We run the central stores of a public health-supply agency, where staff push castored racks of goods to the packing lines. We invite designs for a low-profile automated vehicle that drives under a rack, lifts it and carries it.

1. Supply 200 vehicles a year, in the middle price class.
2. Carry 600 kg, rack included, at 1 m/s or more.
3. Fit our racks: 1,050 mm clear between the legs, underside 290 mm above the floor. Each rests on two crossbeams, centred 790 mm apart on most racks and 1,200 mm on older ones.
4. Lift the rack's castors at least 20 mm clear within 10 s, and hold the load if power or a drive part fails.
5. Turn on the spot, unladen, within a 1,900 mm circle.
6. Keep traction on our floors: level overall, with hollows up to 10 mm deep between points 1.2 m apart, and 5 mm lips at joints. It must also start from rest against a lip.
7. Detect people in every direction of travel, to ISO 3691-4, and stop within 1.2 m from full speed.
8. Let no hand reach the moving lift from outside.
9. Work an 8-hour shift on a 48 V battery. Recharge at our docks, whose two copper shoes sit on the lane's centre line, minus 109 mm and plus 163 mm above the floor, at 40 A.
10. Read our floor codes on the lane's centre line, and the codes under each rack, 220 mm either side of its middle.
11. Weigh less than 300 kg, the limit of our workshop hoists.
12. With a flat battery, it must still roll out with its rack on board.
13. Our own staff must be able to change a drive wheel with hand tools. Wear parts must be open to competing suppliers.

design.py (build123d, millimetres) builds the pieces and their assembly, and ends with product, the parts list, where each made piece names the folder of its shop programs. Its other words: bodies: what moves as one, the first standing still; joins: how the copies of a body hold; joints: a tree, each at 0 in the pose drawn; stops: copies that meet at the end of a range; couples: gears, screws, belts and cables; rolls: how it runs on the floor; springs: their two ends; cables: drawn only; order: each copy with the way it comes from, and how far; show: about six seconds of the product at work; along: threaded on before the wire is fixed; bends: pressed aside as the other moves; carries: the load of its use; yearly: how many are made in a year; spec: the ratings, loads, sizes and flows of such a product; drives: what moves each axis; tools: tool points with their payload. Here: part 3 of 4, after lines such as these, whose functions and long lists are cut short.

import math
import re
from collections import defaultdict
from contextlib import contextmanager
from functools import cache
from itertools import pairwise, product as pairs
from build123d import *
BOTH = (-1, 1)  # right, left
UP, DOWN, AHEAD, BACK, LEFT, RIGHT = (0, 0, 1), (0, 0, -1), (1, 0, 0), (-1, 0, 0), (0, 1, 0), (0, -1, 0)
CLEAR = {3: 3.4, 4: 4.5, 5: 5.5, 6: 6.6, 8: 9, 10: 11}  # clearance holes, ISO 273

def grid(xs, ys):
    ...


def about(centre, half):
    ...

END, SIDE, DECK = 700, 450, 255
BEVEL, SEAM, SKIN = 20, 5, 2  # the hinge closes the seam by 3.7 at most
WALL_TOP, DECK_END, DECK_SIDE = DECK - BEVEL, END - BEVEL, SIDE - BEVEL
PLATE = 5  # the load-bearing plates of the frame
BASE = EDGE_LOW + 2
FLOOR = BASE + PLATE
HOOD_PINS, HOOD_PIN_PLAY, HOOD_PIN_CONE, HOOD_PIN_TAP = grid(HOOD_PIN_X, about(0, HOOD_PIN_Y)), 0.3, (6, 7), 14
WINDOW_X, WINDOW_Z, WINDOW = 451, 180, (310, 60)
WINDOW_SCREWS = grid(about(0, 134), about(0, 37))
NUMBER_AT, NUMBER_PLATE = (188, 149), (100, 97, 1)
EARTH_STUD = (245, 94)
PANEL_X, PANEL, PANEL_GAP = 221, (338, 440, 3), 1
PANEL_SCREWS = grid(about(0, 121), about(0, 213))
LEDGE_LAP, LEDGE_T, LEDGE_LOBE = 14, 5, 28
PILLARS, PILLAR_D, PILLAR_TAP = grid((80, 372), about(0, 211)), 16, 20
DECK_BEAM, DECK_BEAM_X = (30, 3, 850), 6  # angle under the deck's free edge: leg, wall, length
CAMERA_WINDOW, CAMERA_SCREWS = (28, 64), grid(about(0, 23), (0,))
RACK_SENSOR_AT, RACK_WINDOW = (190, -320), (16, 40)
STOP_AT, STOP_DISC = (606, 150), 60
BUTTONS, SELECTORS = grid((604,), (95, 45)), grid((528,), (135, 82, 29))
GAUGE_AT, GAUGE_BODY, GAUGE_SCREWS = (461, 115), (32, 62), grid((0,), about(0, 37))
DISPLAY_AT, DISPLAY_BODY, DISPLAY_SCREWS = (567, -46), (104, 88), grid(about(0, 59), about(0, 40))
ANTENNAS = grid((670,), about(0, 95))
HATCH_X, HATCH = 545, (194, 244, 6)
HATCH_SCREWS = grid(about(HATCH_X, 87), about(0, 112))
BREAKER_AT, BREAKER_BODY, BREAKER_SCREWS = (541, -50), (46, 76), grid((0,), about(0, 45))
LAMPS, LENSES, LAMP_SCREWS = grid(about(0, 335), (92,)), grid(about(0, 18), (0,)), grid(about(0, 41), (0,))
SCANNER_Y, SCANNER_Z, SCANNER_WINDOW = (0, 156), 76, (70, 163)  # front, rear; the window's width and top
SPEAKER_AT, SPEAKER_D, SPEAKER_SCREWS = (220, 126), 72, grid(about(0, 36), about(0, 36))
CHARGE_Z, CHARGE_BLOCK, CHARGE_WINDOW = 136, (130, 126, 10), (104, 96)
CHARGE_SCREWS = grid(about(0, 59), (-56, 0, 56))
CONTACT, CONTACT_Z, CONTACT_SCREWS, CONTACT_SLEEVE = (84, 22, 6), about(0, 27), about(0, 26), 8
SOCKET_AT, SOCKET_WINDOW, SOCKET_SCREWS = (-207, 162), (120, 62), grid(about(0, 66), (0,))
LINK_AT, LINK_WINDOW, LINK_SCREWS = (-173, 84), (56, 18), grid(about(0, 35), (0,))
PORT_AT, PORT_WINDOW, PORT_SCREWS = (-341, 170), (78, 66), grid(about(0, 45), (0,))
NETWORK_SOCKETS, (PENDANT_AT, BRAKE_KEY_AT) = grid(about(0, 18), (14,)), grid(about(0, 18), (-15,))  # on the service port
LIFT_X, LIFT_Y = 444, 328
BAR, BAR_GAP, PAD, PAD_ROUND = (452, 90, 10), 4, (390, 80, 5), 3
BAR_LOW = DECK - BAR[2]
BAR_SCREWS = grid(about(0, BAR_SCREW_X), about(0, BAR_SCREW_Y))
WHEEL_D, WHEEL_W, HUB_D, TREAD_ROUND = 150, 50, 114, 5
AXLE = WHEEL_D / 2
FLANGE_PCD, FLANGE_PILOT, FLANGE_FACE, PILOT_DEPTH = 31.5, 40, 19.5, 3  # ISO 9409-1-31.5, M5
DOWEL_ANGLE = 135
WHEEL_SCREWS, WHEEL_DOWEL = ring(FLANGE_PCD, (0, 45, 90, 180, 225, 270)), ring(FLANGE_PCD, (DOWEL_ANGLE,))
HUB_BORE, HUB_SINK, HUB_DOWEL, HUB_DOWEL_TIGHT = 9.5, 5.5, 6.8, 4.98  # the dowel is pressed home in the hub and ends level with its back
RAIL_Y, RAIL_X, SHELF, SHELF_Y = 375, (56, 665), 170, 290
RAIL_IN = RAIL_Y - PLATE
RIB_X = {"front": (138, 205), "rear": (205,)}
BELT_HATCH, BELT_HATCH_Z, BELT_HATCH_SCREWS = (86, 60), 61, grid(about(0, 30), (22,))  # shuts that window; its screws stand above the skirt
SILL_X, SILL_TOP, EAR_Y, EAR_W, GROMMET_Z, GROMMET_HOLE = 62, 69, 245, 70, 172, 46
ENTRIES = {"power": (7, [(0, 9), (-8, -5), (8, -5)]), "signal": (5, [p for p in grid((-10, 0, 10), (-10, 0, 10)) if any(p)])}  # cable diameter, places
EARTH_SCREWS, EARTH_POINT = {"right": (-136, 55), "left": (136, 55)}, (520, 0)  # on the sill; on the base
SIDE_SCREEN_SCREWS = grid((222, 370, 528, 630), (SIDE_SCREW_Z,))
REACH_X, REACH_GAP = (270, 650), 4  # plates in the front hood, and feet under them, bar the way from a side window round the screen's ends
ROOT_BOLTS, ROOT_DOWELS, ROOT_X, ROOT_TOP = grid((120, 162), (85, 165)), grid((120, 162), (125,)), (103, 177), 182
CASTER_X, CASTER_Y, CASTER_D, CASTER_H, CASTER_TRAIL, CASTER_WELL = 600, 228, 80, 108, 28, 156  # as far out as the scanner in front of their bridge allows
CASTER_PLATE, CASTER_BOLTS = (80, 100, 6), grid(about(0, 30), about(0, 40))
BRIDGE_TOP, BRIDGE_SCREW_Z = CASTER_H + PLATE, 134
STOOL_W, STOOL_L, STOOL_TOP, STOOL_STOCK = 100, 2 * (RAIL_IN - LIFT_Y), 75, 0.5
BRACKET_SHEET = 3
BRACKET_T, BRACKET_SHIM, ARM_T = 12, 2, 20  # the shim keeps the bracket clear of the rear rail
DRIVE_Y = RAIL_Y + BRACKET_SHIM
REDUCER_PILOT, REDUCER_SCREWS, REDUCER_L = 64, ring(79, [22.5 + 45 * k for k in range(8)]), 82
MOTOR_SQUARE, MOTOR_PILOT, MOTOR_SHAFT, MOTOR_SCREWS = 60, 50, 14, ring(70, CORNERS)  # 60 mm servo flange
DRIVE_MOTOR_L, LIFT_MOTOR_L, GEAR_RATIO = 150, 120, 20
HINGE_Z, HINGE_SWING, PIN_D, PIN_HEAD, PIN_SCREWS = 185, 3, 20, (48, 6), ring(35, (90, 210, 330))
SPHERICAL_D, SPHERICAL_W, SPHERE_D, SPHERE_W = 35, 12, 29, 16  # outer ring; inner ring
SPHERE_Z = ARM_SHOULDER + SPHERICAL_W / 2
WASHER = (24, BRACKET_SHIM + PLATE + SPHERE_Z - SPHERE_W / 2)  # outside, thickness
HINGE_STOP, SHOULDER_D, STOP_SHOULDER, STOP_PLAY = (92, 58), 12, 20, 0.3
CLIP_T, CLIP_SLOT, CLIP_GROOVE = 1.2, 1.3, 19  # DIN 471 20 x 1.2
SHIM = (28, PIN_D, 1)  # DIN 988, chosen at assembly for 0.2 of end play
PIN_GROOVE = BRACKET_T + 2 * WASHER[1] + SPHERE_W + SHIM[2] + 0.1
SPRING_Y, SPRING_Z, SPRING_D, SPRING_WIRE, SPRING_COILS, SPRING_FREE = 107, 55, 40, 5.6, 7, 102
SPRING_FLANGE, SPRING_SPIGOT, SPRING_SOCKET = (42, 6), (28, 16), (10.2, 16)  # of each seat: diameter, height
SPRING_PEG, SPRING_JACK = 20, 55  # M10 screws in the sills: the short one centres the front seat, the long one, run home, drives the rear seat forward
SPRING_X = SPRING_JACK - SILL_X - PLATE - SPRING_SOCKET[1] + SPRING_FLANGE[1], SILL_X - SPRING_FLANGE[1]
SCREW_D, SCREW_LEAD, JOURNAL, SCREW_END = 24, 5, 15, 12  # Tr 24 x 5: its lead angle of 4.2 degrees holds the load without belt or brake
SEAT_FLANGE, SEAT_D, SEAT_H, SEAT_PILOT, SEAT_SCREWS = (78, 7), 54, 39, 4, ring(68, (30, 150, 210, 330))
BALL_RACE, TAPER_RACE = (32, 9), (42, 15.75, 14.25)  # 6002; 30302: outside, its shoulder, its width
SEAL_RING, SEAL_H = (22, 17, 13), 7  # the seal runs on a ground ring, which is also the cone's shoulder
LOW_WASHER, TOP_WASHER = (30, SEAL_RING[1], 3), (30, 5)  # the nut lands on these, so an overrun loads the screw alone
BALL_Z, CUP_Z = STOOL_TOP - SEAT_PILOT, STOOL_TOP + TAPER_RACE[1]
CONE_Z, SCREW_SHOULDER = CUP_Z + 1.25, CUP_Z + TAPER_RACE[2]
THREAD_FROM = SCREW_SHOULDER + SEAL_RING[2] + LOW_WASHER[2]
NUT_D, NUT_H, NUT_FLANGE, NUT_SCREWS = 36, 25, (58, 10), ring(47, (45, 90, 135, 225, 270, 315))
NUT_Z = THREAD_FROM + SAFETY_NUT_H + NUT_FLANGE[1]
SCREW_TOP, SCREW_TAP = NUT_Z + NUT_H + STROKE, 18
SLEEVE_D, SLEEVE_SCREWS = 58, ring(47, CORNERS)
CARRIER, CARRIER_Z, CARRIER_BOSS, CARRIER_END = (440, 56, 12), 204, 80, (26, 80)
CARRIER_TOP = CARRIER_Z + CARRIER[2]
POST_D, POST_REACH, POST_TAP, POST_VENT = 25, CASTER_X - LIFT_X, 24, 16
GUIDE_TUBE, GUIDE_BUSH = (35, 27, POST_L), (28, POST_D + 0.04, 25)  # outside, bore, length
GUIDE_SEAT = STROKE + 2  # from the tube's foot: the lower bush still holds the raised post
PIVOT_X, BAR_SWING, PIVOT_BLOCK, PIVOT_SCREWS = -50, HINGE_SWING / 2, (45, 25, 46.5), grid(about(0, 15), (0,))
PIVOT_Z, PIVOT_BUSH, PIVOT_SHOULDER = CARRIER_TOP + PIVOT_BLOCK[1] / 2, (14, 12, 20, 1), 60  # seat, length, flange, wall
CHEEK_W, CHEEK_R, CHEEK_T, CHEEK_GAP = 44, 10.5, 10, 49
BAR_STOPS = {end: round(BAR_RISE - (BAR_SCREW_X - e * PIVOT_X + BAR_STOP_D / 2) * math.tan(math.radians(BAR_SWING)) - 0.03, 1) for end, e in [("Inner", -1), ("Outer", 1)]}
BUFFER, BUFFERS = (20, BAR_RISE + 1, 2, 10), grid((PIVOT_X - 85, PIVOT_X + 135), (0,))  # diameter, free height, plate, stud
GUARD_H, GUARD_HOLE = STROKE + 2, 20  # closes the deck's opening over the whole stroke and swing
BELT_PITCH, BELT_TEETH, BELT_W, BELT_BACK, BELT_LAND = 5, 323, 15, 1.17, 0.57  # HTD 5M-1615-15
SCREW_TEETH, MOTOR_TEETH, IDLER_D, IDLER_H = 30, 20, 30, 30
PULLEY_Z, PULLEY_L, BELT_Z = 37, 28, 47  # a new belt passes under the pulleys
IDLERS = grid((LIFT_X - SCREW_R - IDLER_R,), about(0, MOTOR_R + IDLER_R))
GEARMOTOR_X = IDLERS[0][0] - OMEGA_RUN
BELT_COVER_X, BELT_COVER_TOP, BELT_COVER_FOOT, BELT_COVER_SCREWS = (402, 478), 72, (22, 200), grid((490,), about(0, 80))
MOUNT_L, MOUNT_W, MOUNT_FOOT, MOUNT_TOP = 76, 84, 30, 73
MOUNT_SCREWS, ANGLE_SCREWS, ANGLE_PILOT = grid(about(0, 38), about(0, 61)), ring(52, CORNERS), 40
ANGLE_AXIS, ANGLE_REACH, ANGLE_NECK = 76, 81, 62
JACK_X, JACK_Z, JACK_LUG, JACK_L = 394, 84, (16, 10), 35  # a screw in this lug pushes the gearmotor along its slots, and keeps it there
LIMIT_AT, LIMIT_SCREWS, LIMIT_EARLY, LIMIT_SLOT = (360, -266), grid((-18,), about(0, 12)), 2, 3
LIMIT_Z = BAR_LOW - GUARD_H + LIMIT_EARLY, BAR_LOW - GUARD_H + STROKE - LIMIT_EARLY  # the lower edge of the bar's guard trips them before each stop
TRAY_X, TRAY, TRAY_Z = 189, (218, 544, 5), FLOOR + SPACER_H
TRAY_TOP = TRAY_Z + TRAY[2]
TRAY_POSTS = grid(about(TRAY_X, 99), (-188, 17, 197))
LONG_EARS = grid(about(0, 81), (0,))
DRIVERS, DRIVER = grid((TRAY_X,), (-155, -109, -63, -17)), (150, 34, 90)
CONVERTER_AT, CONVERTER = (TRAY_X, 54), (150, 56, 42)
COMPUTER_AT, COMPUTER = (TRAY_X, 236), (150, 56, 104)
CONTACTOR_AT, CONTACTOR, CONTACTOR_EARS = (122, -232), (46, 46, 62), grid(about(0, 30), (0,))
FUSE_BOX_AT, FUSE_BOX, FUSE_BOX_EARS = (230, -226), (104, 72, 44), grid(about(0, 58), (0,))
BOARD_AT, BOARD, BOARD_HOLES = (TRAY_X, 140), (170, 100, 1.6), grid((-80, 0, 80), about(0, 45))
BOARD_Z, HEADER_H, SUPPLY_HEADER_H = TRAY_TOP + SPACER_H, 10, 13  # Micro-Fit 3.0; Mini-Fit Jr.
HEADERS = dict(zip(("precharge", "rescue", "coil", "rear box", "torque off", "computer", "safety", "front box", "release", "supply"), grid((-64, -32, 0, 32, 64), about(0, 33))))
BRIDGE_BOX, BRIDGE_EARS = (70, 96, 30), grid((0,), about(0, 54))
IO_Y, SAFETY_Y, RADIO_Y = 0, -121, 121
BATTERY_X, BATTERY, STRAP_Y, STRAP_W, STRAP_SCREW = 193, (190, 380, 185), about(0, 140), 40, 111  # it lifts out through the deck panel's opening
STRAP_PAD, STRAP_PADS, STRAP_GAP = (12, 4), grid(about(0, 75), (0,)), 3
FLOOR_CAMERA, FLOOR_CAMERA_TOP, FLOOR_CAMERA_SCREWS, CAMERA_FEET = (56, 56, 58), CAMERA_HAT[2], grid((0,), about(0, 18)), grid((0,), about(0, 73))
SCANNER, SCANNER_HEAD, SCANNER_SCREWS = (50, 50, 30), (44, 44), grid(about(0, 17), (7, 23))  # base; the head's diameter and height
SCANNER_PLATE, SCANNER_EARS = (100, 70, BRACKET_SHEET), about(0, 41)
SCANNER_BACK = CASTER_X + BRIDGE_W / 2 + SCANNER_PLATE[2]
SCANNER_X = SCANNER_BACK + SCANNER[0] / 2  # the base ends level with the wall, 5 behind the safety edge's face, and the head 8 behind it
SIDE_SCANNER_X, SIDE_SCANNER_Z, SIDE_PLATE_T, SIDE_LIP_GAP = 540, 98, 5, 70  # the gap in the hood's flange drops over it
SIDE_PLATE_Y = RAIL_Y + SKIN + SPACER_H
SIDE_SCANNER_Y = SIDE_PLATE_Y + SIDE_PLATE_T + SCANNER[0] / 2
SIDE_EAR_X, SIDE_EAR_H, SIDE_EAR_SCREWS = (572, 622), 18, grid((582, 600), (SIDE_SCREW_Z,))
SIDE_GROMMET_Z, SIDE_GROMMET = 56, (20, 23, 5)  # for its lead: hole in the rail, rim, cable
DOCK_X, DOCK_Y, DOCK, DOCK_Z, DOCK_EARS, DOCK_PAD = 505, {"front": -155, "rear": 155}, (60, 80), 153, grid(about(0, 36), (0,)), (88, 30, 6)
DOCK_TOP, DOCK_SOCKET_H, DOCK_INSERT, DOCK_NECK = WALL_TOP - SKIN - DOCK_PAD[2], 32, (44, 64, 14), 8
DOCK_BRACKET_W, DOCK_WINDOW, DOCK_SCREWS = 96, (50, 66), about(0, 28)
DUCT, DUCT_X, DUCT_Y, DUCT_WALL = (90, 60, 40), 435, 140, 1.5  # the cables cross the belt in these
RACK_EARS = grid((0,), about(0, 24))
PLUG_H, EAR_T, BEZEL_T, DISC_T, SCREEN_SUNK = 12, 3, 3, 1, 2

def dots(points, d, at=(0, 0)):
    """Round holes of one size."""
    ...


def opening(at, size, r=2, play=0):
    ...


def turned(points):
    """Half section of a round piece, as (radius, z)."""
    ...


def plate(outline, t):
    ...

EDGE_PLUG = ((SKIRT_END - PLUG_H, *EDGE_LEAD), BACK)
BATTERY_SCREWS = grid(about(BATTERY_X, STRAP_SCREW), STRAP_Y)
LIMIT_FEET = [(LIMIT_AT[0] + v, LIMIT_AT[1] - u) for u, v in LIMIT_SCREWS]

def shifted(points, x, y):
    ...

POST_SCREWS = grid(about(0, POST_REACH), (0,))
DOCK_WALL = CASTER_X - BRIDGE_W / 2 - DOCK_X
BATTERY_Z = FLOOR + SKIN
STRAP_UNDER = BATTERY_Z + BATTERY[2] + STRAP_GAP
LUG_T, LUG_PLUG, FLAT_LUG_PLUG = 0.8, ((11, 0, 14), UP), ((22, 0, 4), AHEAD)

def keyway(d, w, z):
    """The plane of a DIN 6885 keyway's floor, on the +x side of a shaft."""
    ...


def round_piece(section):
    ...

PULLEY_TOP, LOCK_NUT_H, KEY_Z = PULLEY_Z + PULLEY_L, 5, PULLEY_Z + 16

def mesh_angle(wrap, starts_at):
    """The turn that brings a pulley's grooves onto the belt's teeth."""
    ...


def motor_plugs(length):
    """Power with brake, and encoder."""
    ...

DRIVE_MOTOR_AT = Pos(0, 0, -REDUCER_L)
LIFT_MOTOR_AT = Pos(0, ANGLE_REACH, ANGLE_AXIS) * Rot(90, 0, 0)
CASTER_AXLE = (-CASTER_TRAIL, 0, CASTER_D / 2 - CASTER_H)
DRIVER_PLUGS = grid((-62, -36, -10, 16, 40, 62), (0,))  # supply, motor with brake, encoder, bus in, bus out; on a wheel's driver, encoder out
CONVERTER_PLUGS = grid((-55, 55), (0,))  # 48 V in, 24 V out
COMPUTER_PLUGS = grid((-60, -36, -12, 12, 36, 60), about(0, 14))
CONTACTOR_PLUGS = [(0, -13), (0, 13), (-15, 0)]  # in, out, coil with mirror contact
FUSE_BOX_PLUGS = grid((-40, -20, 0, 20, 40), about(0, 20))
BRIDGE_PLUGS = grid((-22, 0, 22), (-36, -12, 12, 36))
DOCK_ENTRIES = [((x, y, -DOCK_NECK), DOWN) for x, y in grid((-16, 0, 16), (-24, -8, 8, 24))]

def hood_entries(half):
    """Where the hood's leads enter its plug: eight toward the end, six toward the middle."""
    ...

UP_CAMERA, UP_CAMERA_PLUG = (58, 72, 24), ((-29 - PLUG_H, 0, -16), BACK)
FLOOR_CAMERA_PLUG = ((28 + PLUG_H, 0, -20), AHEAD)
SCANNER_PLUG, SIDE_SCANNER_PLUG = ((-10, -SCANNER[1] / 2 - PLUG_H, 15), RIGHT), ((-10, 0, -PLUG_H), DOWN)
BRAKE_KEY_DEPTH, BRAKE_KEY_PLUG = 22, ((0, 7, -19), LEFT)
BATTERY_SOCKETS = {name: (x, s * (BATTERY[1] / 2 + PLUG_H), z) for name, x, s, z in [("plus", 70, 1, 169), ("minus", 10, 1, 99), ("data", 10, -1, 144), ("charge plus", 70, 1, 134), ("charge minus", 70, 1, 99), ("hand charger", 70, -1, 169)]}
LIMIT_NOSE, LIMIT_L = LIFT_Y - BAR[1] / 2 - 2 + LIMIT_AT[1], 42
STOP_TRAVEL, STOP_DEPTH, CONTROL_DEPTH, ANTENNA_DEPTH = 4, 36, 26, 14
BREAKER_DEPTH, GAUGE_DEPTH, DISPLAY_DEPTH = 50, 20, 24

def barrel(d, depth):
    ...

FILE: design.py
@cache
def make_button():
    return round_piece([*barrel(19, CONTROL_DEPTH), (12.5, 0), (11, 2), (7.5, 2), (7.5, 1), (7, 1), (7, 2.3), (0, 2.3)])


@cache
def make_selector():
    with BuildPart() as selector:
        revolve(turned([*barrel(16, CONTROL_DEPTH), (10, 0), (10, 4), (0, 4)]), Axis.Z)
        extrude(opening((0, 0), (5, 15)), amount=12)
    return selector.part


@cache
def make_key_switch():
    with BuildPart() as switch:
        revolve(turned([*barrel(16, BRAKE_KEY_DEPTH), (10, 0), (9, SKIN), (0, SKIN)]), Axis.Z)
        extrude(Plane.XY.offset(SKIN) * opening((0, 0), (2, 8), 0), amount=-10, mode=Mode.SUBTRACT)
    return switch.part


@cache
def make_antenna():
    return round_piece([*barrel(12, ANTENNA_DEPTH), (15, 0), (15, 2), (4, 4), (3, 12), (0, 12)])


@cache
def make_blind_plug():
    return round_piece([*barrel(12, ANTENNA_DEPTH), (12, 0), (11, 3), (0, 3)])


def bezel_unit(body, depth, bezel, screws, face, sunk):
    with BuildPart() as unit:
        extrude(opening((0, 0), body, 1), amount=-depth)
        with BuildSketch():
            RectangleRounded(*bezel, 3)
            add(dots(screws, CLEAR[3]), mode=Mode.SUBTRACT)
        extrude(amount=BEZEL_T)
        extrude(Plane.XY.offset(BEZEL_T) * opening((0, 0), face, 1), amount=-sunk, mode=Mode.SUBTRACT)
    return unit.part


SCREEN = (92, 80, 1)


@cache
def make_gauge():
    return bezel_unit(GAUGE_BODY, GAUGE_DEPTH, (40, 84), GAUGE_SCREWS, (24, 50), 1)


@cache
def make_display():
    return bezel_unit(DISPLAY_BODY, DISPLAY_DEPTH, (130, 100), DISPLAY_SCREWS, SCREEN, SCREEN_SUNK)


@cache
def make_screen():
    return plate(opening((0, 0), SCREEN, 1), SCREEN[2])


@cache
def make_breaker():
    with BuildPart() as breaker:
        add(bezel_unit(BREAKER_BODY, BREAKER_DEPTH, (56, 100), BREAKER_SCREWS, (38, 66), 14))
        extrude(Plane.XY.offset(-11) * opening((0, 8), (26, 22)), amount=13)  # rocker
    return breaker.part


# ---------------------------------------------------------------- where each copy stands, in the order of assembly
# Screws that go into metal without a nylon-insert nut take medium threadlocker; earth screws go in dry.

PLACES, BODIES, JOINS, ORDER = defaultdict(list), defaultdict(list), [], []
BENCHES = [ORDER]
HALVES = {"front": Location(), "rear": Rot(0, 0, 180)}
SIDES = {"right": -1, "left": 1}
FLIP, CENTRE = Rot(180, 0, 0), [(0, 0)]
CAP, BUTTON, SUNK, HEX = "ISO4762", "ISO7380", "ISO10642", "ISO4017"
SCREW_KINDS = {CAP: "Cap screw", BUTTON: "Button screw", SUNK: "Countersunk screw", HEX: "Hex screw"}
SCREWS = {}


def spot(place, point=(0, 0, 0)):
    return [round(v, 3) + 0.0 for v in (place * Pos(point)).position]


def heading(place, way=UP):
    return [round(a - b, 3) + 0.0 for a, b in zip(spot(place, way), spot(place))]


def outward(s, y, x=0, z=0):
    """A frame at the distance y on side s whose z looks outward and whose y looks up."""
    return Pos(x, s * y, z) * Rot(0, 0, 90 + 90 * s) * Rot(90, 0, 0)


def flank(s, y, t):
    """The place of a plate t thick, drawn in (x, z), whose inner face lies at the distance y on side s."""
    return Location(Plane.XZ.offset(-s * (y + t / 2) - t / 2))


def crosswise(s, x):
    """The place on side s of a plate that stands across the vehicle at x, drawn in (y, z) for the left side."""
    return Pos(x, 0) * Rot(0, 0, 90 - 90 * s) * Location(Plane.YZ)


def stand(name, body, place):
    """Notes one more copy of a piece, and gives its name."""
    PLACES[name].append(place)
    BODIES[body].append(f"{name}-{len(PLACES[name])}")
    return BODIES[body][-1]


def fit_unit(parts, way=UP, travel=120):
    """One step for all of (name, body, place); they come along way, in the first one's own axes."""
    copies = [stand(*part) for part in parts]
    BENCHES[-1].append({"put": copies, **({"from": heading(parts[0][2], way), "travel": travel} if BENCHES[-1] else {})})
    return copies


def fit(name, body, place, way=UP, travel=120, **joined):
    """One copy; each keyword is a join, with the copies that it is joined to."""
    copy, = fit_unit([(name, body, place)], way, travel)
    JOINS.extend([copy, other, join] for join, others in joined.items() for other in others)
    return copy


def fit_at(name, body, frame, points, z=0, turn=Location(), way=UP, travel=30):
    return fit_unit([(name, body, frame * Pos(x, y, z) * turn) for x, y in points], way, travel)


def screw_in(kind, d, length, body, frame, points, z=0, turn=Location(), room=8):
    name = f"{SCREW_KINDS[kind]} M{d}x{length}"
    SCREWS[name] = f"{kind} M{d}x{length}"
    return fit_at(name, body, frame, points, z, turn, travel=length + room)


@contextmanager
def bench(name, way=UP, travel=300, path=None):
    """What is fitted in here is built aside, and then goes on as a whole."""
    BENCHES.append([])
    yield
    ORDER.append({"group": name, "steps": BENCHES.pop()})
    route = {"path": path} if path else {"from": list(way), "travel": travel}
    BENCHES[-1].append({"put": ["@" + name], **(route if BENCHES[-1] else {})})


def weld_frame(half):
    """MIG fillet welds, in a fixture."""
    at = HALVES[half]
    base = fit(f"{half.title()} base", half, at)
    sill = fit("Sill", half, at * Location(Plane.YZ.offset(SILL_X)), LEFT, weld=[base])
    if half == "rear":
        fit("Battery tray", half, at * Pos(BATTERY_X, 0), weld=[base])
    fit("Jack lug", half, at * Location(Plane.YZ.offset(JACK_X)), LEFT, weld=[base])
    between = [base, sill]
    for side, s in SIDES.items():
        stool = fit("Stool", half, at * Pos(LIFT_X, s * LIFT_Y), weld=[base])
        upright = Rot(0, 0, 90 * s) * Rot(90, 0, 0) * Pos(0, 0, -PLATE / 2)
        ribs = [fit("Rib", half, at * Pos(x + PLATE / 2, 0) * upright, LEFT, 200, weld=[base]) for x in RIB_X[half]]
        rail = fit(f"{side.title()} rail", half, at, (0, s, 0), weld=[*between, stool, *ribs])
        if side == "right":
            between.append(fit("Bridge", half, at * Pos(CASTER_X, 0), LEFT, weld=[rail]))
        for x, holders in zip(about(LIFT_X, POST_REACH), ([base, rail], [base, rail, between[-1]])):
            fit("Guide tube", half, at * Pos(x, s * LIFT_Y, FLOOR), travel=240, weld=holders)
    fit("Skirt", half, at, travel=240, weld=[base])
    if half == "front":
        for x, s in pairs(REACH_X, BOTH):
            fit("Reach foot", half, crosswise(s, x), LEFT, weld=[base])

CASTERS = {f"{half} {side} caster": (half, Pos(e * CASTER_X, s * CASTER_Y, CASTER_H)) for half, e in zip(HALVES, (1, -1)) for side, s in SIDES.items()}
CASTER_WHEELS = Location(CASTER_AXLE, (90, 0, 0))
SCANNERS = {half: at * Pos(SCANNER_X, y, SCANNER_Z) for (half, at), y in zip(HALVES.items(), SCANNER_Y)}
SIDE_SCANNERS = {side: Pos(SIDE_SCANNER_X, s * SIDE_SCANNER_Y, SIDE_SCANNER_Z) * Rot(0, 0, 90 * s) for side, s in SIDES.items()}
DOCKS = {half: at * Pos(DOCK_X, DOCK_Y[half]) for half, at in HALVES.items()}
LUGS = {}


def copy_on(name, body):
    """The first copy of a piece on a body."""
    return next(copy for copy in BODIES[body] if copy.rpartition("-")[0] == name)


def equip_frame(half):
    at = HALVES[half]
    for name, (section, place) in CASTERS.items():
        if section == half:
            fit_unit([("Caster plate", half, place), ("Caster fork", f"{name} fork", place), ("Caster wheels", name, place * CASTER_WHEELS)], DOWN)
            screw_in(CAP, 8, 25, half, place, CASTER_BOLTS, PLATE)
            fit_at("Nut M8", half, place, CASTER_BOLTS, -CASTER_PLATE[2], FLIP, travel=12)
    fit("Safety edge", half, at, AHEAD, 750, glue=[copy_on("Skirt", half)])
    scanner = SCANNERS[half]
    back = scanner * Location(Plane.YZ.offset(SCANNER_BACK - SCANNER_PLATE[2] - SCANNER_X))
    with bench(f"{half} scanner", heading(at, AHEAD), 90):
        fit("Scanner bracket", half, back)
        fit_unit([("Scanner base", half, scanner), ("Scanner head", half, scanner)], AHEAD, 20)
        screw_in(CAP, 4, 10, half, back, SCANNER_SCREWS, 0, FLIP)
    screw_in(CAP, 5, 8, half, back, grid(SCANNER_EARS, (BRIDGE_SCREW_Z - SCANNER_Z,)), SCANNER_PLATE[2])
    sill = at * Location(Plane.YZ.offset(SILL_X))
    for kind, y in zip(ENTRIES, about(0, EAR_Y * heading(at, LEFT)[1])):
        fit(f"{kind.title()} cable entry", half, sill * Pos(y, GROMMET_Z), DOWN, 20, press=[copy_on("Sill", half)])
    faces = {name: sill * Pos(y, z) * Rot(0, 0, 90) * FLIP for name, (y, z) in EARTH_SCREWS.items()}
    for name, face in {**faces, "frame": at * Pos(*EARTH_POINT, FLOOR) * Rot(0, 0, 90)}.items():
        LUGS[half, name] = face
        fit("Ring terminal M5", half, face, travel=20)
        screw_in(CAP, 5, 6, half, face, CENTRE, LUG_T, room=20)


DRIVES = {side: outward(s, DRIVE_Y, 0, AXLE) for side, s in SIDES.items()}


def fit_motor(kind, frame, rotor, place):
    # The reducer's clamp hub grips the motor's shaft; its slit and screw are inside the unit and not drawn
    fit_unit([(f"{kind} motor", frame, place), (f"{kind} rotor", rotor, place)], DOWN, 50)
    screw_in(CAP, 5, 16, frame, place, MOTOR_SCREWS, -7, FLIP)


def fit_drive(side):
    s, at = SIDES[side], DRIVES[side]
    wheel, rotor = f"{side} wheel", f"{side} rotor"
    root = Location(Plane.XZ.offset(-s * RAIL_IN))
    inward = Location() if s > 0 else FLIP
    with bench(f"{side} drive", path=[[0, s * 10, 0], [0, 0, 260]]):
        bracket = fit("Drive bracket", "front", flank(s, DRIVE_Y, BRACKET_T))
        for x, z in ROOT_DOWELS:
            fit("Dowel 8x16", "front", outward(s, RAIL_IN, x, z), DOWN, 20, press=[bracket])
        fit("Bracket shim", "front", flank(s, RAIL_Y, BRACKET_SHIM), (0, 0, s), 20)
        fit_unit([("Wheel reducer", "front", at), ("Wheel flange", wheel, at), ("Wheel reducer input", rotor, at * DRIVE_MOTOR_AT)], DOWN, 40)
        screw_in(CAP, 4, 12, "front", at, REDUCER_SCREWS, -4, FLIP)
        fit_motor("Drive", "front", rotor, at * DRIVE_MOTOR_AT)
    screw_in(CAP, 10, 20, "front", root, ROOT_BOLTS, 0, inward)
    hub = at * Pos(0, 0, FLANGE_FACE - PILOT_DEPTH)
    with bench(f"{side} wheel", (0, s, 0), 60):
        core = fit("Hub", wheel, hub)
        fit("Tread", wheel, hub, overmould=[core])
        fit("Dowel 5x10", wheel, hub * Pos(*WHEEL_DOWEL[0]) * Rot(0, 0, DOWEL_ANGLE), DOWN, 20, press=[core])  # its lands lie along the screw circle
    screw_in(CAP, 5, 50, wheel, hub, WHEEL_SCREWS, WHEEL_W - HUB_SINK)


ARM_IN = RAIL_IN - ARM_T


def fit_hinge_arm(side):
    s, at = SIDES[side], HALVES["rear"]
    place = at * flank(s, ARM_IN, ARM_T)
    centre = place * Pos(0, HINGE_Z, SPHERE_Z)
    with bench(f"{side} hinge arm", (0, s, 0), 60):
        arm = fit("Hinge arm", "rear", place)
        outer, _ = fit_unit([("Hinge bearing outer ring", "rear", centre), ("Hinge bearing inner ring", "front", centre)], travel=30)
        JOINS.append([outer, arm, "press"])
        fit("Bore circlip", "rear", centre * Pos(0, 0, SPHERICAL_W / 2), travel=20)
        for x, z in ROOT_DOWELS:
            fit("Dowel 8x16", "rear", at * outward(s, RAIL_Y, x, z) * FLIP, DOWN, 20, press=[arm])
    screw_in(CAP, 10, 20, "rear", at * Location(Plane.XZ.offset(-s * RAIL_Y)), ROOT_BOLTS, 0, FLIP if s > 0 else Location())


def pin_hinge(side):
    """The right joint locates the rear section sideways; the left one floats, and so takes up the frames' tolerances."""
    s = SIDES[side]
    head = outward(s, DRIVE_Y + BRACKET_T, 0, HINGE_Z)
    if side == "right":
        fit("Thrust washer", "front", outward(s, DRIVE_Y - WASHER[1], 0, HINGE_Z), LEFT, 70)
    fit("Hinge pin", "front", head, travel=60)
    screw_in(CAP, 5, 16, "front", head, PIN_SCREWS, PIN_HEAD[1])
    if side == "right":
        fit("Thrust washer", "front", head * Pos(0, 0, SHIM[2] - PIN_GROOVE), DOWN, 20)
        fit("Shim ring", "front", head * Pos(0, 0, -PIN_GROOVE), DOWN, 20)
    fit("Shaft circlip", "front", head * Pos(0, 0, -PIN_GROOVE - CLIP_T), DOWN, 20)
    fit("Shoulder screw", "front", outward(s, DRIVE_Y, -HINGE_STOP[0], HINGE_STOP[1]) * FLIP, travel=60)


def fit_springs():
    """Each spring drops between the sills with its seats, 114 long when free; the rear screw then tensions it, and is undone before the hinge is parted."""
    for side, s in SIDES.items():
        rear, front = (Location(Plane.YZ.offset(x)) * Pos(s * SPRING_Y, SPRING_Z) for x in SPRING_X)
        with bench(f"{side} spring", travel=220):
            fit("Spring seat", "rear", rear)
            fit("Preload spring", "front", rear, travel=30)
            fit("Spring seat", "front", front * FLIP, DOWN, 30)
        screw_in(CAP, 10, SPRING_PEG, "front", front, CENTRE, SPRING_FLANGE[1] + PLATE)
        screw_in(HEX, 10, SPRING_JACK, "rear", rear, CENTRE, SPRING_SOCKET[1] - SPRING_FLANGE[1] - SPRING_JACK, FLIP)


def fit_pulley(teeth, key, body, shaft, place):
    """place: the axis at the floor, with the keyway toward its +x."""
    fit(f"Key {key}x{key}", body, place * Location(keyway(shaft, key, KEY_Z)), travel=12)
    fit_unit([(f"Pulley {teeth}", body, place * Pos(0, 0, PULLEY_Z)), (f"Set screws {teeth}", body, place * Pos(0, 0, PULLEY_Z))], DOWN, 40)


def fit_lift_screw(half, side):
    """Each bearing is pressed on by its inner ring; the lock nut clamps both against the spacer."""
    s, screw, carriage = SIDES[side], f"{half} {side} screw", f"{half} {side} carriage"
    foot = HALVES[half] * Pos(LIFT_X, s * LIFT_Y)
    turned_to_belt = foot * Rot(0, 0, mesh_angle(1, 0) if s > 0 else mesh_angle(9, 180))

    def level(z):
        return foot * Pos(0, 0, z)

    with bench(f"{half} {side} spindle"):
        spindle, _ = fit_unit([("Lead screw", screw, turned_to_belt), ("Lead nut", carriage, level(NUT_Z))])
        fit("Nut sleeve", carriage, level(NUT_Z))
        fit("Safety nut", carriage, level(THREAD_FROM), DOWN, 100)
        screw_in(CAP, 6, 40, carriage, foot, NUT_SCREWS, THREAD_FROM, FLIP)
        fit("Top washer", screw, level(SCREW_TOP), travel=20)
        screw_in(SUNK, 8, 20, screw, foot, CENTRE, SCREW_TOP + TOP_WASHER[1])
        fit("Low washer", screw, level(THREAD_FROM - LOW_WASHER[2]), DOWN, 100)
        fit("Seal ring", screw, level(SCREW_SHOULDER), DOWN, 100, press=[spindle])
        seal = fit("Shaft seal", half, level(STOOL_TOP + SEAT_H - SEAL_H), DOWN, 100)
        taper = fit_unit([("Taper bearing outer ring", half, level(CUP_Z)), ("Taper bearing inner ring", screw, level(CUP_Z))], DOWN, 90)
        fit("Screw seat", half, level(STOOL_TOP), DOWN, 90, press=[seal])
        fit("Bearing spacer", screw, level(BALL_Z + BALL_RACE[1]), DOWN, 70)
        ball = fit_unit([("Ball bearing outer ring", half, level(BALL_Z)), ("Ball bearing inner ring", screw, level(BALL_Z))], DOWN, 60)
        JOINS.extend([inner, spindle, "press"] for _, inner in (ball, taper))
        fit("Screw lock nut", screw, level(BALL_Z), DOWN, 50)
        fit_pulley(SCREW_TEETH, 4, screw, SCREW_END, turned_to_belt)
    screw_in(CAP, 5, 12, half, foot, SEAT_SCREWS, STOOL_TOP + SEAT_FLANGE[1])


# On each bar's pin, with z looking inboard and y up
PIVOTS = {(half, side): at * outward(-s, -LIFT_Y, LIFT_X + PIVOT_X, PIVOT_Z) for half, at in HALVES.items() for side, s in SIDES.items()}


def fit_carriage(half, side):
    carriage, pin = f"{half} {side} carriage", PIVOTS[half, side]
    foot = HALVES[half] * Pos(LIFT_X, SIDES[side] * LIFT_Y)
    for x, _ in POST_SCREWS:
        guide = f"Guide tube-{len(PLACES['Guide post']) + 1}"
        for z in (GUIDE_SEAT, GUIDE_TUBE[2] - GUIDE_BUSH[2]):
            fit("Guide bush", half, foot * Pos(x, 0, FLOOR + z), press=[guide])
        fit("Guide post", carriage, foot * Pos(x, 0, CARRIER_Z), travel=190)
    with bench(f"{half} {side} carrier", travel=60):
        fit("Carrier", carriage, foot * Pos(0, 0, CARRIER_Z))
        block = fit("Pivot block", carriage, pin * Pos(0, 0, -PIVOT_BLOCK[2] / 2), LEFT, 20)
        screw_in(CAP, 6, 25, carriage, foot * Pos(PIVOT_X, 0), PIVOT_SCREWS, CARRIER_Z, FLIP)
        for face in (pin, pin * FLIP):
            fit("Pivot bush", carriage, face * Pos(0, 0, PIVOT_BLOCK[2] / 2), travel=20, press=[block])
        for point in BUFFERS:
            fit_unit([(f"Buffer {part}", carriage, foot * Pos(*point, CARRIER_TOP)) for part in ("foot", "rubber")], travel=20)
    screw_in(CAP, 6, 25, carriage, foot, SLEEVE_SCREWS, CARRIER_TOP)
    screw_in(CAP, 12, 30, carriage, foot, POST_SCREWS, CARRIER_TOP)


def fit_bar(half, side):
    s, body, pin = SIDES[side], f"{half} {side} bar", PIVOTS[half, side]
    bar = HALVES[half] * Pos(LIFT_X, s * LIFT_Y, BAR_LOW)
    with bench(f"{half} {side} bar", travel=70):
        steel = fit("Lift bar", body, bar)
        fit("Bar eye", body, pin * Pos(0, 0, CHEEK_GAP / 2), RIGHT, 20, weld=[steel])
        fit("Bar nut", body, pin * Pos(0, 0, -CHEEK_GAP / 2 - CHEEK_T), RIGHT, 20, weld=[steel])
        for name, turn in [(f"{side.title()} guard", 90 - 90 * s), ("Bar guard", 90 + 90 * s)]:
            fit(name, body, bar * Pos(0, 0, -GUARD_H) * Rot(0, 0, turn), DOWN, 70, weld=[steel])
        for (end, length), points in zip(BAR_STOPS.items(), (BAR_SCREWS[:2], BAR_SCREWS[2:])):
            fit_at(f"{end} stop", body, bar, points, -length, way=DOWN, travel=70)
        screw_in(SUNK, 6, 20, body, bar, BAR_SCREWS, BAR[2])
        fit("Pad", body, bar * Pos(0, 0, BAR[2]), travel=20, glue=[steel])
    fit("Pivot screw", body, pin * Pos(0, 0, -CHEEK_GAP / 2), travel=100)


GEARMOTORS = {half: at * Pos(GEARMOTOR_X, 0, MOUNT_TOP) for half, at in HALVES.items()}
LIMITS = {(half, z): at * Pos(*LIMIT_AT, z) * Rot(0, 0, -90) * Rot(0, 90, 0) for half, at in HALVES.items() for z in LIMIT_Z}


def fit_lift(half):
    at, gear = HALVES[half], GEARMOTORS[half]
    for side, (x, y) in zip(SIDES, IDLERS):
        fit_unit([("Idler sleeve", half, at * Pos(x, y, FLOOR)), ("Idler roller", f"{half} {side} idler", at * Pos(x, y, BELT_Z - BELT_W / 2 - 2))], travel=200)
    screw_in(CAP, 5, 35, half, at, IDLERS, FLOOR + IDLER_H)
    for side in SIDES:
        fit_lift_screw(half, side)
    foot, pulley, rotor = at * Pos(GEARMOTOR_X, 0), f"{half} lift pulley", f"{half} lift rotor"
    phase = Rot(0, 0, mesh_angle(5, 90))
    with bench(f"{half} gearmotor"):
        fit("Motor mount", half, foot)
        fit_unit([("Lift reducer", half, gear), ("Lift reducer output", pulley, gear * phase), ("Lift reducer input", rotor, gear * LIFT_MOTOR_AT)], travel=60)
        screw_in(CAP, 5, 10, half, gear, ANGLE_SCREWS, -BRACKET_SHEET, FLIP)
        fit_pulley(MOTOR_TEETH, 5, pulley, MOTOR_SHAFT, foot * phase)
        fit_motor("Lift", half, rotor, gear * LIFT_MOTOR_AT)
    BENCHES[-1].append({"put": [stand("Belt", half, at * Pos(0, 0, BELT_Z - BELT_W / 2))], "in_place": "threaded"})
    jack = at * Location(Plane.YZ) * Pos(0, JACK_Z)
    fit("Jack nut", half, jack * Pos(0, 0, JACK_X + JACK_LUG[1]), travel=20)
    screw_in(HEX, 6, JACK_L, half, jack, CENTRE, GEARMOTOR_X + ANGLE_NECK / 2 + JACK_L)
    screw_in(CAP, 5, 8, half, foot, MOUNT_SCREWS, FLOOR + BRACKET_SHEET)
    cover = fit("Belt cover", half, at, travel=240)
    screw_in(CAP, 5, 8, half, at, BELT_COVER_SCREWS, FLOOR + SKIN)
    for side, s in SIDES.items():
        hatch = at * outward(s, RAIL_Y, LIFT_X, BELT_HATCH_Z)
        fit("Belt hatch", half, hatch, travel=30)
        screw_in(CAP, 4, 8, half, hatch, BELT_HATCH_SCREWS, SKIN)
        fit("Cable duct", half, at * Pos(DUCT_X, s * DUCT_Y, BELT_COVER_TOP), travel=200, glue=[cover])
        fit_carriage(half, side)
        fit_bar(half, side)
    with bench(f"{half} limit switches"):
        fit("Limit bracket", half, at * Pos(*LIMIT_AT) * Rot(0, 0, -90))
        for z in LIMIT_Z:
            fit("Limit switch", half, LIMITS[half, z] * Pos(0, 0, LIMIT_NOSE), DOWN, 30)
            for face in (Location(), Pos(0, 0, -BRACKET_SHEET) * FLIP):
                fit("Lock nut M12", half, LIMITS[half, z] * face, travel=30)
    screw_in(CAP, 5, 8, half, at, LIMIT_FEET, FLOOR + BRACKET_SHEET)


def fit_flanks(half):
    at = HALVES[half]
    for side, s in SIDES.items():
        head_out = FLIP if s > 0 else Location()
        fit("Side screen", half, at * flank(s, RAIL_Y, SKIN), (0, 0, -s), 30)
        screw_in(CAP, 5, 8, half, at * flank(s, RAIL_Y + SKIN, 0), SIDE_SCREEN_SCREWS, 0, head_out)
        if half == "front":
            fit("Grommet", half, outward(s, RAIL_IN, SIDE_SCANNER_X, SIDE_GROMMET_Z), travel=20, press=[copy_on(f"{side.title()} rail", half)])
            fit_at("Bracket spacer", half, flank(s, RAIL_Y + SKIN, 0), SIDE_EAR_SCREWS, 0, head_out)
            with bench(f"{side} scanner", (0, s, 0), 90):
                fit("Side bracket", half, flank(s, SIDE_PLATE_Y, SIDE_PLATE_T))
                fit_unit([(f"Side scanner {part}", half, SIDE_SCANNERS[side]) for part in ("base", "head")], AHEAD, 20)
                screw_in(CAP, 4, 12, half, outward(s, SIDE_PLATE_Y, SIDE_SCANNER_X, SIDE_SCANNER_Z), SCANNER_SCREWS, 0, FLIP)
            screw_in(CAP, 5, 25, half, flank(s, SIDE_PLATE_Y + SIDE_PLATE_T, 0), SIDE_EAR_SCREWS, 0, head_out)


def fit_hood_holders(half):
    at, dock = HALVES[half], DOCKS[half]
    fit_at("Pillar", half, at, PILLARS, FLOOR)
    screw_in(SUNK, 8, 20, half, at, PILLARS, BASE, FLIP)
    fit_at("Hood pin", half, at, HOOD_PINS, FLOOR)
    screw_in(SUNK, 5, 16, half, at, HOOD_PINS, BASE, FLIP)
    fit("Dock bracket", half, dock)
    screw_in(CAP, 5, 8, half, dock * Location(Plane.YZ.offset(DOCK_WALL - BRACKET_SHEET)), grid(DOCK_SCREWS, (BRIDGE_SCREW_Z,)), 0, FLIP, room=110)
    bolt_down(f"{half.title()} hood socket", half, dock * Pos(0, 0, DOCK_Z), DOCK_EARS)


BOXES = {}


def bolt_down(name, body, place, ears, key=None):
    BOXES[key or name] = place
    fit(name, body, place)
    screw_in(CAP, 4, 8, body, place, ears, EAR_T)


def fit_front_electrics():
    at = HALVES["front"]
    with bench("floor camera"):
        fit("Camera bracket", "front", at)
        BOXES["Floor camera"] = Pos(0, 0, FLOOR_CAMERA_TOP - BRACKET_SHEET)
        fit("Floor camera", "front", BOXES["Floor camera"], DOWN, 100)
        screw_in(CAP, 4, 8, "front", at, FLOOR_CAMERA_SCREWS, FLOOR_CAMERA_TOP)
    screw_in(CAP, 5, 8, "front", at, CAMERA_FEET, FLOOR + BRACKET_SHEET)
    fit_at("Tray spacer", "front", at, TRAY_POSTS, FLOOR)
    fit("Tray", "front", Pos(0, 0, TRAY_Z), travel=220)
    screw_in(CAP, 5, 20, "front", at, TRAY_POSTS, TRAY_TOP)
    fit_at("Standoff M3", "front", Pos(*BOARD_AT), BOARD_HOLES, TRAY_TOP)
    fit("Stop board", "front", Pos(*BOARD_AT, BOARD_Z))
    screw_in(BUTTON, 3, 8, "front", Pos(*BOARD_AT), BOARD_HOLES, BOARD_Z + BOARD[2])
    for k, place in enumerate(DRIVERS):
        bolt_down("Lift driver" if k in (1, 2) else "Servo driver", "front", Pos(*place, TRAY_TOP), LONG_EARS, f"Driver {k + 1}")
    for name, place, ears in [("Converter", CONVERTER_AT, LONG_EARS), ("Computer", COMPUTER_AT, LONG_EARS), ("Contactor", CONTACTOR_AT, CONTACTOR_EARS), ("Fuse box", FUSE_BOX_AT, FUSE_BOX_EARS)]:
        bolt_down(name, "front", Pos(*place, TRAY_TOP), ears)
    for name, y in [("Front IO box", IO_Y), ("Safety controller", SAFETY_Y), ("Radio", RADIO_Y)]:
        bolt_down(name, "front", Pos(CASTER_X, y, BRIDGE_TOP), BRIDGE_EARS)
    bolt_down("Rack sensor", "front", Pos(*RACK_SENSOR_AT, SHELF), RACK_EARS)


def fit_rear_electrics():
    at = HALVES["rear"]
    BOXES["Battery"] = at * Pos(BATTERY_X, 0, BATTERY_Z)
    fit("Battery", "rear", BOXES["Battery"], travel=220)
    for side, y in zip(SIDES, STRAP_Y):
        with bench(f"{side} strap", travel=220):
            strap = fit("Battery strap", "rear", at * Pos(BATTERY_X, y))
            for x, _ in STRAP_PADS:
                fit("Strap pad", "rear", at * Pos(BATTERY_X + x, y, STRAP_UNDER), DOWN, 20, glue=[strap])
    screw_in(CAP, 5, 8, "rear", at, BATTERY_SCREWS, FLOOR + BRACKET_SHEET)
    bolt_down("Rear IO box", "rear", at * Pos(CASTER_X, IO_Y, BRIDGE_TOP), BRIDGE_EARS)


def behind_wall(name, half, where, screws, key=None, turn=0):
    place = BOXES[key or name] = HALVES[half] * Location(Plane.YZ.offset(END - SKIN)) * Pos(*where) * Rot(0, 0, turn)
    fit(name, half, place, DOWN, 20)
    screw_in(BUTTON, 3, 8, half, place, screws, SKIN)


def in_well(name, half, where, d, key=None):
    place = BOXES[key or name] = HALVES[half] * Pos(*where, WALL_TOP)
    fit(name, half, place, travel=50)
    fit(f"Lock nut M{d}", half, place * Pos(0, 0, -SKIN) * FLIP, travel=40)


def clinch(d, half, sheet, face, points):
    """Nuts pressed in from behind the sheet whose outside is face."""
    nuts = fit_at(f"Clinch nut M{d}", half, face, points, -SKIN, FLIP, travel=10)
    JOINS.extend([nut, sheet, "press"] for nut in nuts)


def equip_front_shell():
    behind_wall("Speaker", "front", SPEAKER_AT, SPEAKER_SCREWS)
    floor = Pos(*STOP_AT, WALL_TOP)
    BOXES["Stop button"] = floor * Pos(0, 0, DISC_T)
    fit("Stop disc", "front", floor, travel=30)
    fit_unit([("Stop button", "front", BOXES["Stop button"]), ("Stop head", "stop head", BOXES["Stop button"])], travel=60)
    fit("Lock nut M22", "front", floor * Pos(0, 0, -SKIN) * FLIP, travel=40)
    for name, places, d in [("Push button", BUTTONS, 19), ("Selector", SELECTORS, 16), ("Antenna", ANTENNAS, 12)]:
        for k, where in enumerate(places):
            in_well(name, "front", where, d, f"{name} {k + 1}")
    gauge, display = BOXES["Gauge"], BOXES["Display"] = Pos(*GAUGE_AT, WALL_TOP), Pos(*DISPLAY_AT, WALL_TOP)
    fit("Battery gauge", "front", gauge, travel=50)
    screw_in(BUTTON, 3, 8, "front", gauge, GAUGE_SCREWS, BEZEL_T)
    fit_unit([("Display", "front", display), ("Screen", "front", display * Pos(0, 0, BEZEL_T - SCREEN_SUNK))], travel=50)
    screw_in(BUTTON, 3, 8, "front", display, DISPLAY_SCREWS, BEZEL_T)
    for s in BOTH:
        fit("Number plate", "front", outward(s, SIDE, *NUMBER_AT), travel=20, glue=["Front hood-1"])


def equip_rear_shell():
    at = HALVES["rear"]
    for name, where, screws in [("Charge socket", SOCKET_AT, SOCKET_SCREWS), ("Optical link", LINK_AT, LINK_SCREWS), ("Service port", PORT_AT, PORT_SCREWS)]:
        behind_wall(name, "rear", where, screws)
    key = BOXES["Key switch"] = BOXES["Service port"] * Pos(*BRAKE_KEY_AT)
    fit("Key switch", "rear", key, travel=40)
    fit("Lock nut M16", "rear", key * Pos(0, 0, -SKIN) * FLIP, travel=40)
    block = at * Location(Plane.YZ.offset(END - SKIN - CHARGE_BLOCK[2])) * Pos(0, CHARGE_Z)
    with bench("charge block", AHEAD, 30):
        fit("Charge block", "rear", block)
        for pole, z in zip(("minus", "plus"), CONTACT_Z):
            contact = block * Pos(0, z, CHARGE_BLOCK[2])
            fit("Charge contact", "rear", contact, travel=20)
            screw_in(SUNK, 5, 25, "rear", contact, grid(CONTACT_SCREWS, (0,)), CONTACT[2])
            LUGS[pole] = block * Pos(CONTACT_SCREWS[1], z) * FLIP
            fit("Contact sleeve", "rear", block * Pos(CONTACT_SCREWS[1], z), DOWN, 30)  # the terminal is clamped on metal, which does not creep
            fit("Flat ring terminal", "rear", LUGS[pole], travel=20)
            fit_unit([("Nut M5", "rear", LUGS[pole] * Pos(0, 0, LUG_T)), ("Nut M5", "rear", block * Pos(CONTACT_SCREWS[0], z) * FLIP)], travel=20)
    screw_in(BUTTON, 4, 10, "rear", block, CHARGE_SCREWS, CHARGE_BLOCK[2] + SKIN)
    for where in ANTENNAS:
        in_well("Blind plug", "rear", where, 12)
    panel = at * Pos(0, 0, WALL_TOP)
    fit("Breaker panel", "rear", panel, travel=30)
    screw_in(SUNK, 4, 10, "rear", panel, HATCH_SCREWS, HATCH[2])
    BOXES["Breaker"] = panel * Pos(*BREAKER_AT, HATCH[2])
    fit("Breaker", "rear", BOXES["Breaker"], travel=70)
    screw_in(BUTTON, 3, 10, "rear", BOXES["Breaker"], BREAKER_SCREWS, BEZEL_T)
    for s in BOTH:
        cover = at * outward(s, SIDE, WINDOW_X, WINDOW_Z)
        fit("Window cover", "rear", cover, travel=20)
        screw_in(BUTTON, 4, 8, "rear", cover, WINDOW_SCREWS, SKIN)


WELL_NUTS = {"front": (3, shifted(GAUGE_SCREWS, *GAUGE_AT) + shifted(DISPLAY_SCREWS, *DISPLAY_AT)), "rear": (4, HATCH_SCREWS)}

def close_section(half):
    at, (nut_size, nut_places) = HALVES[half], WELL_NUTS[half]
    with bench(f"{half} shell"):
        hood = fit(f"{half.title()} hood", half, at)  # TIG seams, ground flush; the shell's cut edges are broken by hand before it is folded
        for s in BOTH:
            clinch(4, half, hood, at * outward(s, SIDE, WINDOW_X, WINDOW_Z), WINDOW_SCREWS)
            if half == "front":
                for x in REACH_X:
                    fit("Reach plate", half, crosswise(s, x), BACK, 60, weld=[hood])
        fit("Deck beam", half, at * Pos(DECK_BEAM_X, 0, DECK - SKIN) * FLIP, UP, 40, weld=[hood])
        fit("Ledge", half, at * Pos(PANEL_X, 0, DECK - SKIN - LEDGE_T), DOWN, 40, weld=[hood])
        tray = fit(f"{half.title()} well", half, at, travel=40, weld=[hood])
        pad = BOXES[f"{half.title()} hood plug"] = DOCKS[half] * Pos(0, 0, DOCK_TOP)
        fit("Dock pad", half, pad, DOWN, 20, weld=[tray])
        clinch(nut_size, half, tray, at * Pos(0, 0, WALL_TOP), nut_places)
        fit(f"{half.title()} wall", half, at, AHEAD, 40, weld=[hood, tray])
        fit(f"{half.title()} hood plug", half, pad, DOWN, 20)
        screw_in(CAP, 4, 8, half, pad, DOCK_EARS, -EAR_T, FLIP)
        stud = at * outward(1, SIDE, *EARTH_STUD)
        screw_in(BUTTON, 4, 10, half, stud, CENTRE)
        LUGS[half, "hood"] = stud * Pos(0, 0, -SKIN) * FLIP
        fit("Ring terminal M4", half, LUGS[half, "hood"], travel=12)
        fit("Nut M4", half, LUGS[half, "hood"] * Pos(0, 0, LUG_T), travel=12)
        for (side, s), where in zip(SIDES.items(), LAMPS):
            behind_wall("Lamp", half, where, LAMP_SCREWS, f"{half} {side} lamp", 90 + 90 * s)
        if half == "front":
            equip_front_shell()
        else:
            equip_rear_shell()
    screw_in(SUNK, 8, 20, half, at, PILLARS, DECK - SKIN)
    panel = BOXES[f"{half} camera"] = at * Pos(PANEL_X, 0, DECK - SKIN)
    with bench(f"{half} deck panel", travel=50):
        fit("Deck panel", half, panel)
        fit("Rack camera", half, panel, DOWN, 20)
        screw_in(SUNK, 3, 8, half, panel, CAMERA_SCREWS, PANEL[2])
    screw_in(SUNK, 3, 8, half, panel, PANEL_SCREWS, PANEL[2])


def build():
    with bench("front chassis"):
        weld_frame("front")
        equip_frame("front")
        for side in SIDES:
            fit_drive(side)
        fit_lift("front")
        fit_flanks("front")
        fit_hood_holders("front")
    with bench("rear chassis", BACK):
        weld_frame("rear")
        equip_frame("rear")
        for side in SIDES:
            fit_hinge_arm(side)
        fit_lift("rear")
        fit_flanks("rear")
        fit_hood_holders("rear")
    for side in SIDES:
        pin_hinge(side)
    fit_springs()
    fit_front_electrics()
    fit_rear_electrics()
    for half in HALVES:
        close_section(half)


build()


# ---------------------------------------------------------------- harness

BEND, SAG, STRAP_SAG, SAG_FROM = 3.5, 12, 25, 45  # bend radius in diameters; the slack between the sills: the earth straps need 6.2 more length, and have 15
POWER, RETURN, MOTOR, SIGNAL, DATA, EARTH = "red rubber", "black rubber", "orange rubber", "grey rubber", "blue rubber", "green rubber"


def plug(place, outlet):
    return spot(place, outlet[0]), heading(place, outlet[1])


def socket(box, size, at):
    return plug(BOXES[box], ((*at, size[2] + PLUG_H), UP))


def tail(box, depth, at=(0, 0)):
    return plug(BOXES[box], ((*at, -depth), DOWN))


def driver(k, n):
    return socket(f"Driver {k}", DRIVER, DRIVER_PLUGS[n])


def fuse(n):
    return socket("Fuse box", FUSE_BOX, FUSE_BOX_PLUGS[n])


def contactor(n):
    return socket("Contactor", CONTACTOR, CONTACTOR_PLUGS[n])


def converter(n):
    return socket("Converter", CONVERTER, CONVERTER_PLUGS[n])


def computer(n):
    return socket("Computer", COMPUTER, COMPUTER_PLUGS[n])


def port(box, n):
    return socket(box, BRIDGE_BOX, BRIDGE_PLUGS[n])


def header(name):
    return plug(Pos(*BOARD_AT, BOARD_Z + BOARD[2]), ((*HEADERS[name], SUPPLY_HEADER_H if name == "supply" else HEADER_H), UP))


def battery(name):
    at = BATTERY_SOCKETS[name]
    return plug(BOXES["Battery"], (at, LEFT if at[1] > 0 else RIGHT))


def wheel_motor(side, n):
    return plug(DRIVES[side] * DRIVE_MOTOR_AT, (motor_plugs(DRIVE_MOTOR_L)[n], LEFT))


def lift_motor(half, n):
    return plug(GEARMOTORS[half] * LIFT_MOTOR_AT, (motor_plugs(LIFT_MOTOR_L)[n], LEFT))


def limit(half, n):
    return plug(LIMITS[half, LIMIT_Z[n]], ((0, 0, LIMIT_NOSE - LIMIT_L), DOWN))


def lug(*key):
    return plug(LUGS[key if len(key) > 1 else key[0]], LUG_PLUG)


def dock(half, n):
    return plug(BOXES[f"{half.title()} hood socket"], DOCK_ENTRIES[n])


def hood_plug(half, n):
    return plug(BOXES[f"{half.title()} hood plug"], hood_entries(half)[n])


def corners(start, end, way):
    """way: the moves from corner to corner. "z200" goes to that height, a bare "y" comes in line with the far plug, and "x90y" does both on a slant."""
    points = [list(start)]
    for move in way.split():
        points.append(points[-1][:])
        for axis, value in re.findall(r"([xyz])(-?\d*)", move):
            k = "xyz".index(axis)
            points[-1][k] = int(value) if value else end[k]
    return [Vector(p) for p in [*points, end]]


def cable(d, finish, start, end, way, sag=SAG):
    points = corners(start[0], end[0], way)
    runs = [(b - a).normalized() for a, b in pairwise(points)]
    line = [(points[0], runs[0])]
    for (a, b), run, after in zip(pairwise(points), runs, [*runs[1:], None]):
        if min(a.X, b.X) < -SAG_FROM and max(a.X, b.X) > SAG_FROM:  # over the hinge
            line += [(Vector(k * SAG_FROM * run.X, a.Y, a.Z - sag * (k == 0)), run) for k in (-1, 0, 1)]
        if after:
            setback = BEND * d * math.tan(math.radians(run.get_angle(after)) / 2)
            line += [(b - run * setback, run), (b + after * setback, after)]
    line.append((points[-1], runs[-1]))
    line = [line[0], *(stop for before, stop in pairwise(line) if (stop[0] - before[0]).length > 0.01)]
    return {"d": d, "finish": finish, "through": [["rear" if p.X <= -SAG_FROM else "front", [round(v, 2) for v in p], [round(v, 3) for v in run]] for p, run in line]}


FRONT_BOX, REAR_BOX, SAFETY = "Front IO box", "Rear IO box", "Safety controller"
CABLES = [
    # 48 V
    cable(7, POWER, battery("plus"), dock("rear", 3), "y-235 z80 x-385 y-130 x y"),
    cable(7, POWER, dock("rear", 7), fuse(2), "z105 y-130 x-385 y-253 z167 x yz127"),
    cable(7, RETURN, battery("minus"), fuse(0), "y-237 x-157z167 x159 xy"),
    cable(6, POWER, battery("charge plus"), dock("rear", 2), "y-225 x-310z95 y x"),
    cable(6, RETURN, battery("charge minus"), dock("rear", 6), "y-235 x-385 y-135 z85 x-420y x-495 z120 xz135"),
    cable(8, RETURN, battery("hand charger"), dock("rear", 1), "y255 x-385 z80 y130 x y"),
    cable(6, POWER, fuse(4), contactor(0), "z175 x z140 yz134"),
    cable(6, POWER, contactor(1), fuse(6), "z190 x155y x"),
    cable(7, RETURN, fuse(1), driver(1, 0), "z125 xz175 y"),
    cable(7, RETURN, fuse(3), driver(2, 0), "z180 y x"),
    cable(7, RETURN, fuse(5), driver(3, 0), "z185 x180 y-115 x y"),
    cable(7, RETURN, fuse(7), driver(4, 0), "z175 y-70 x y"),
    cable(6, RETURN, fuse(9), converter(0), "z125 y x"),
    # motors with their brakes, and encoders
    cable(7, MOTOR, driver(1, 1), wheel_motor("right", 0), "z175 x64 xy"),
    cable(7, MOTOR, lift_motor("rear", 0), driver(2, 1), "z220 y-245 x-302z181 x y"),
    cable(7, MOTOR, driver(3, 1), lift_motor("front", 0), "z220 x y"),
    cable(7, MOTOR, driver(4, 1), wheel_motor("left", 0), "z180 x y"),
    cable(5, SIGNAL, driver(1, 2), wheel_motor("right", 1), "z165 x143y-190 x114y x"),
    cable(5, SIGNAL, lift_motor("rear", 1), driver(2, 2), "z210 x-300 y235 x-223 x-195z182 x95 z220 x z182 y"),
    cable(5, SIGNAL, driver(3, 2), lift_motor("front", 1), "z175 y x215z210 x"),
    cable(5, SIGNAL, driver(4, 2), wheel_motor("left", 1), "z165 y x"),
    # drive bus, with the drivers' 24 V, the halt line, both torque-off lines and the brake release
    cable(5, DATA, header("torque off"), driver(4, 3), "z165 y12 xy"),
    cable(5, DATA, driver(4, 4), driver(3, 3), "z164 xy"),
    cable(5, DATA, driver(3, 4), driver(2, 3), "z164 xy"),
    cable(5, DATA, driver(2, 4), driver(1, 3), "z164 xy"),
    cable(5, DATA, driver(1, 4), computer(10), "z185 xy-128 y"),
    # 24 V and the stop circuit
    cable(6, POWER, converter(1), header("supply"), "z120 y145 xy"),
    cable(4, SIGNAL, header("coil"), contactor(2), "z135 x y"),
    cable(3, SIGNAL, header("precharge"), fuse(8), "z120 y45 x275 y-201 xy-209 y"),
    cable(6, SIGNAL, header("safety"), port(SAFETY, 3), "z100 x385 y-130 x515 y z180 x"),
    cable(4, SIGNAL, header("release"), dock("front", 1), "z95 x385 y x"),
    cable(5, SIGNAL, dock("rear", 4), header("rescue"), "z95 x-300 z162 y235 x115 xy"),
    cable(5, SIGNAL, header("computer"), computer(4), "z210 y z183 xz171"),
    cable(5, SIGNAL, header("front box"), port(FRONT_BOX, 3), "z90 y115 x542 yz175 x"),
    cable(5, SIGNAL, port(REAR_BOX, 0), header("rear box"), "z175 x-500 z100 y140 x-350 y235 z172 x145 xy"),
    cable(5, SIGNAL, port(SAFETY, 4), dock("front", 8), "z175 y-215 x z125 y"),
    cable(4, SIGNAL, driver(1, 5), port(SAFETY, 0), "z175 x320 z105 x515 y-210 z170 x y"),
    cable(4, SIGNAL, driver(4, 5), port(SAFETY, 1), "z165 y-135 z105 x547 y-100 z170 xy"),
    cable(5, SIGNAL, port(SAFETY, 11), plug(SCANNERS["front"], SCANNER_PLUG), "z175 x z"),
    cable(5, SIGNAL, plug(SCANNERS["rear"], SCANNER_PLUG), port(SAFETY, 7), "y-95 x-490 y165 x-345 y245 z162 x110 z105 y120 x547 z175 x y"),
    cable(4, SIGNAL, port(SAFETY, 10), plug(HALVES["front"], EDGE_PLUG), "z170 x656 z x625 y"),
    cable(5, SIGNAL, plug(HALVES["rear"], EDGE_PLUG), port(SAFETY, 8), "x-485 y150 z105 x-295 y255z162 x110 z100 y125 x547 z175 x y"),
    cable(5, SIGNAL, plug(SIDE_SCANNERS["right"], SIDE_SCANNER_PLUG), port(SAFETY, 9), f"z{SIDE_GROMMET_Z} y-335 z120 y-230 z183 x y"),
    cable(5, SIGNAL, plug(SIDE_SCANNERS["left"], SIDE_SCANNER_PLUG), port(SAFETY, 6), f"z{SIDE_GROMMET_Z} y335 z120 y230 x531y190 y-60 z183 x y"),
    # data
    cable(5, DATA, computer(8), port(SAFETY, 2), "z180 y115 z100 x547 y73z175 xy40 y"),
    cable(5, DATA, computer(11), port("Radio", 2), "z180 x310 y z105 x542 z175 x"),
    cable(5, DATA, computer(9), dock("front", 2), "z180 x260 y x315 z105 x490 z132 xz137"),
    cable(3, DATA, computer(7), dock("front", 3), "z185 x255 y z105 x"),
    cable(5, DATA, computer(2), plug(BOXES["Floor camera"], FLOOR_CAMERA_PLUG), "z180 y183 y150z y"),
    cable(5, DATA, computer(6), plug(BOXES["front camera"], UP_CAMERA_PLUG), "z x160 y"),
    cable(5, DATA, plug(BOXES["rear camera"], UP_CAMERA_PLUG), computer(0), "x-160 y245 z182 x95 z218 x135 yz178 xz167"),
    cable(5, DATA, battery("data"), computer(1), "y217 y255z182 x95 y195 x130 y222 xy227 y"),
    cable(5, DATA, dock("rear", 0), computer(3), "z105 y130 x-355 z172 y255 x95 z210 xy"),
    cable(3, RETURN, port("Radio", 0), dock("front", 7), "z180 y-95 x z130 y"),
    cable(3, RETURN, port("Radio", 1), dock("front", 6), "z185 y-90 x z125 y"),
    # small devices
    cable(6, SIGNAL, port(FRONT_BOX, 0), dock("front", 11), "z180 x z120 y"),
    cable(3, SIGNAL, port(FRONT_BOX, 1), limit("front", 0), "z170 x547 z100 y-140 x z"),
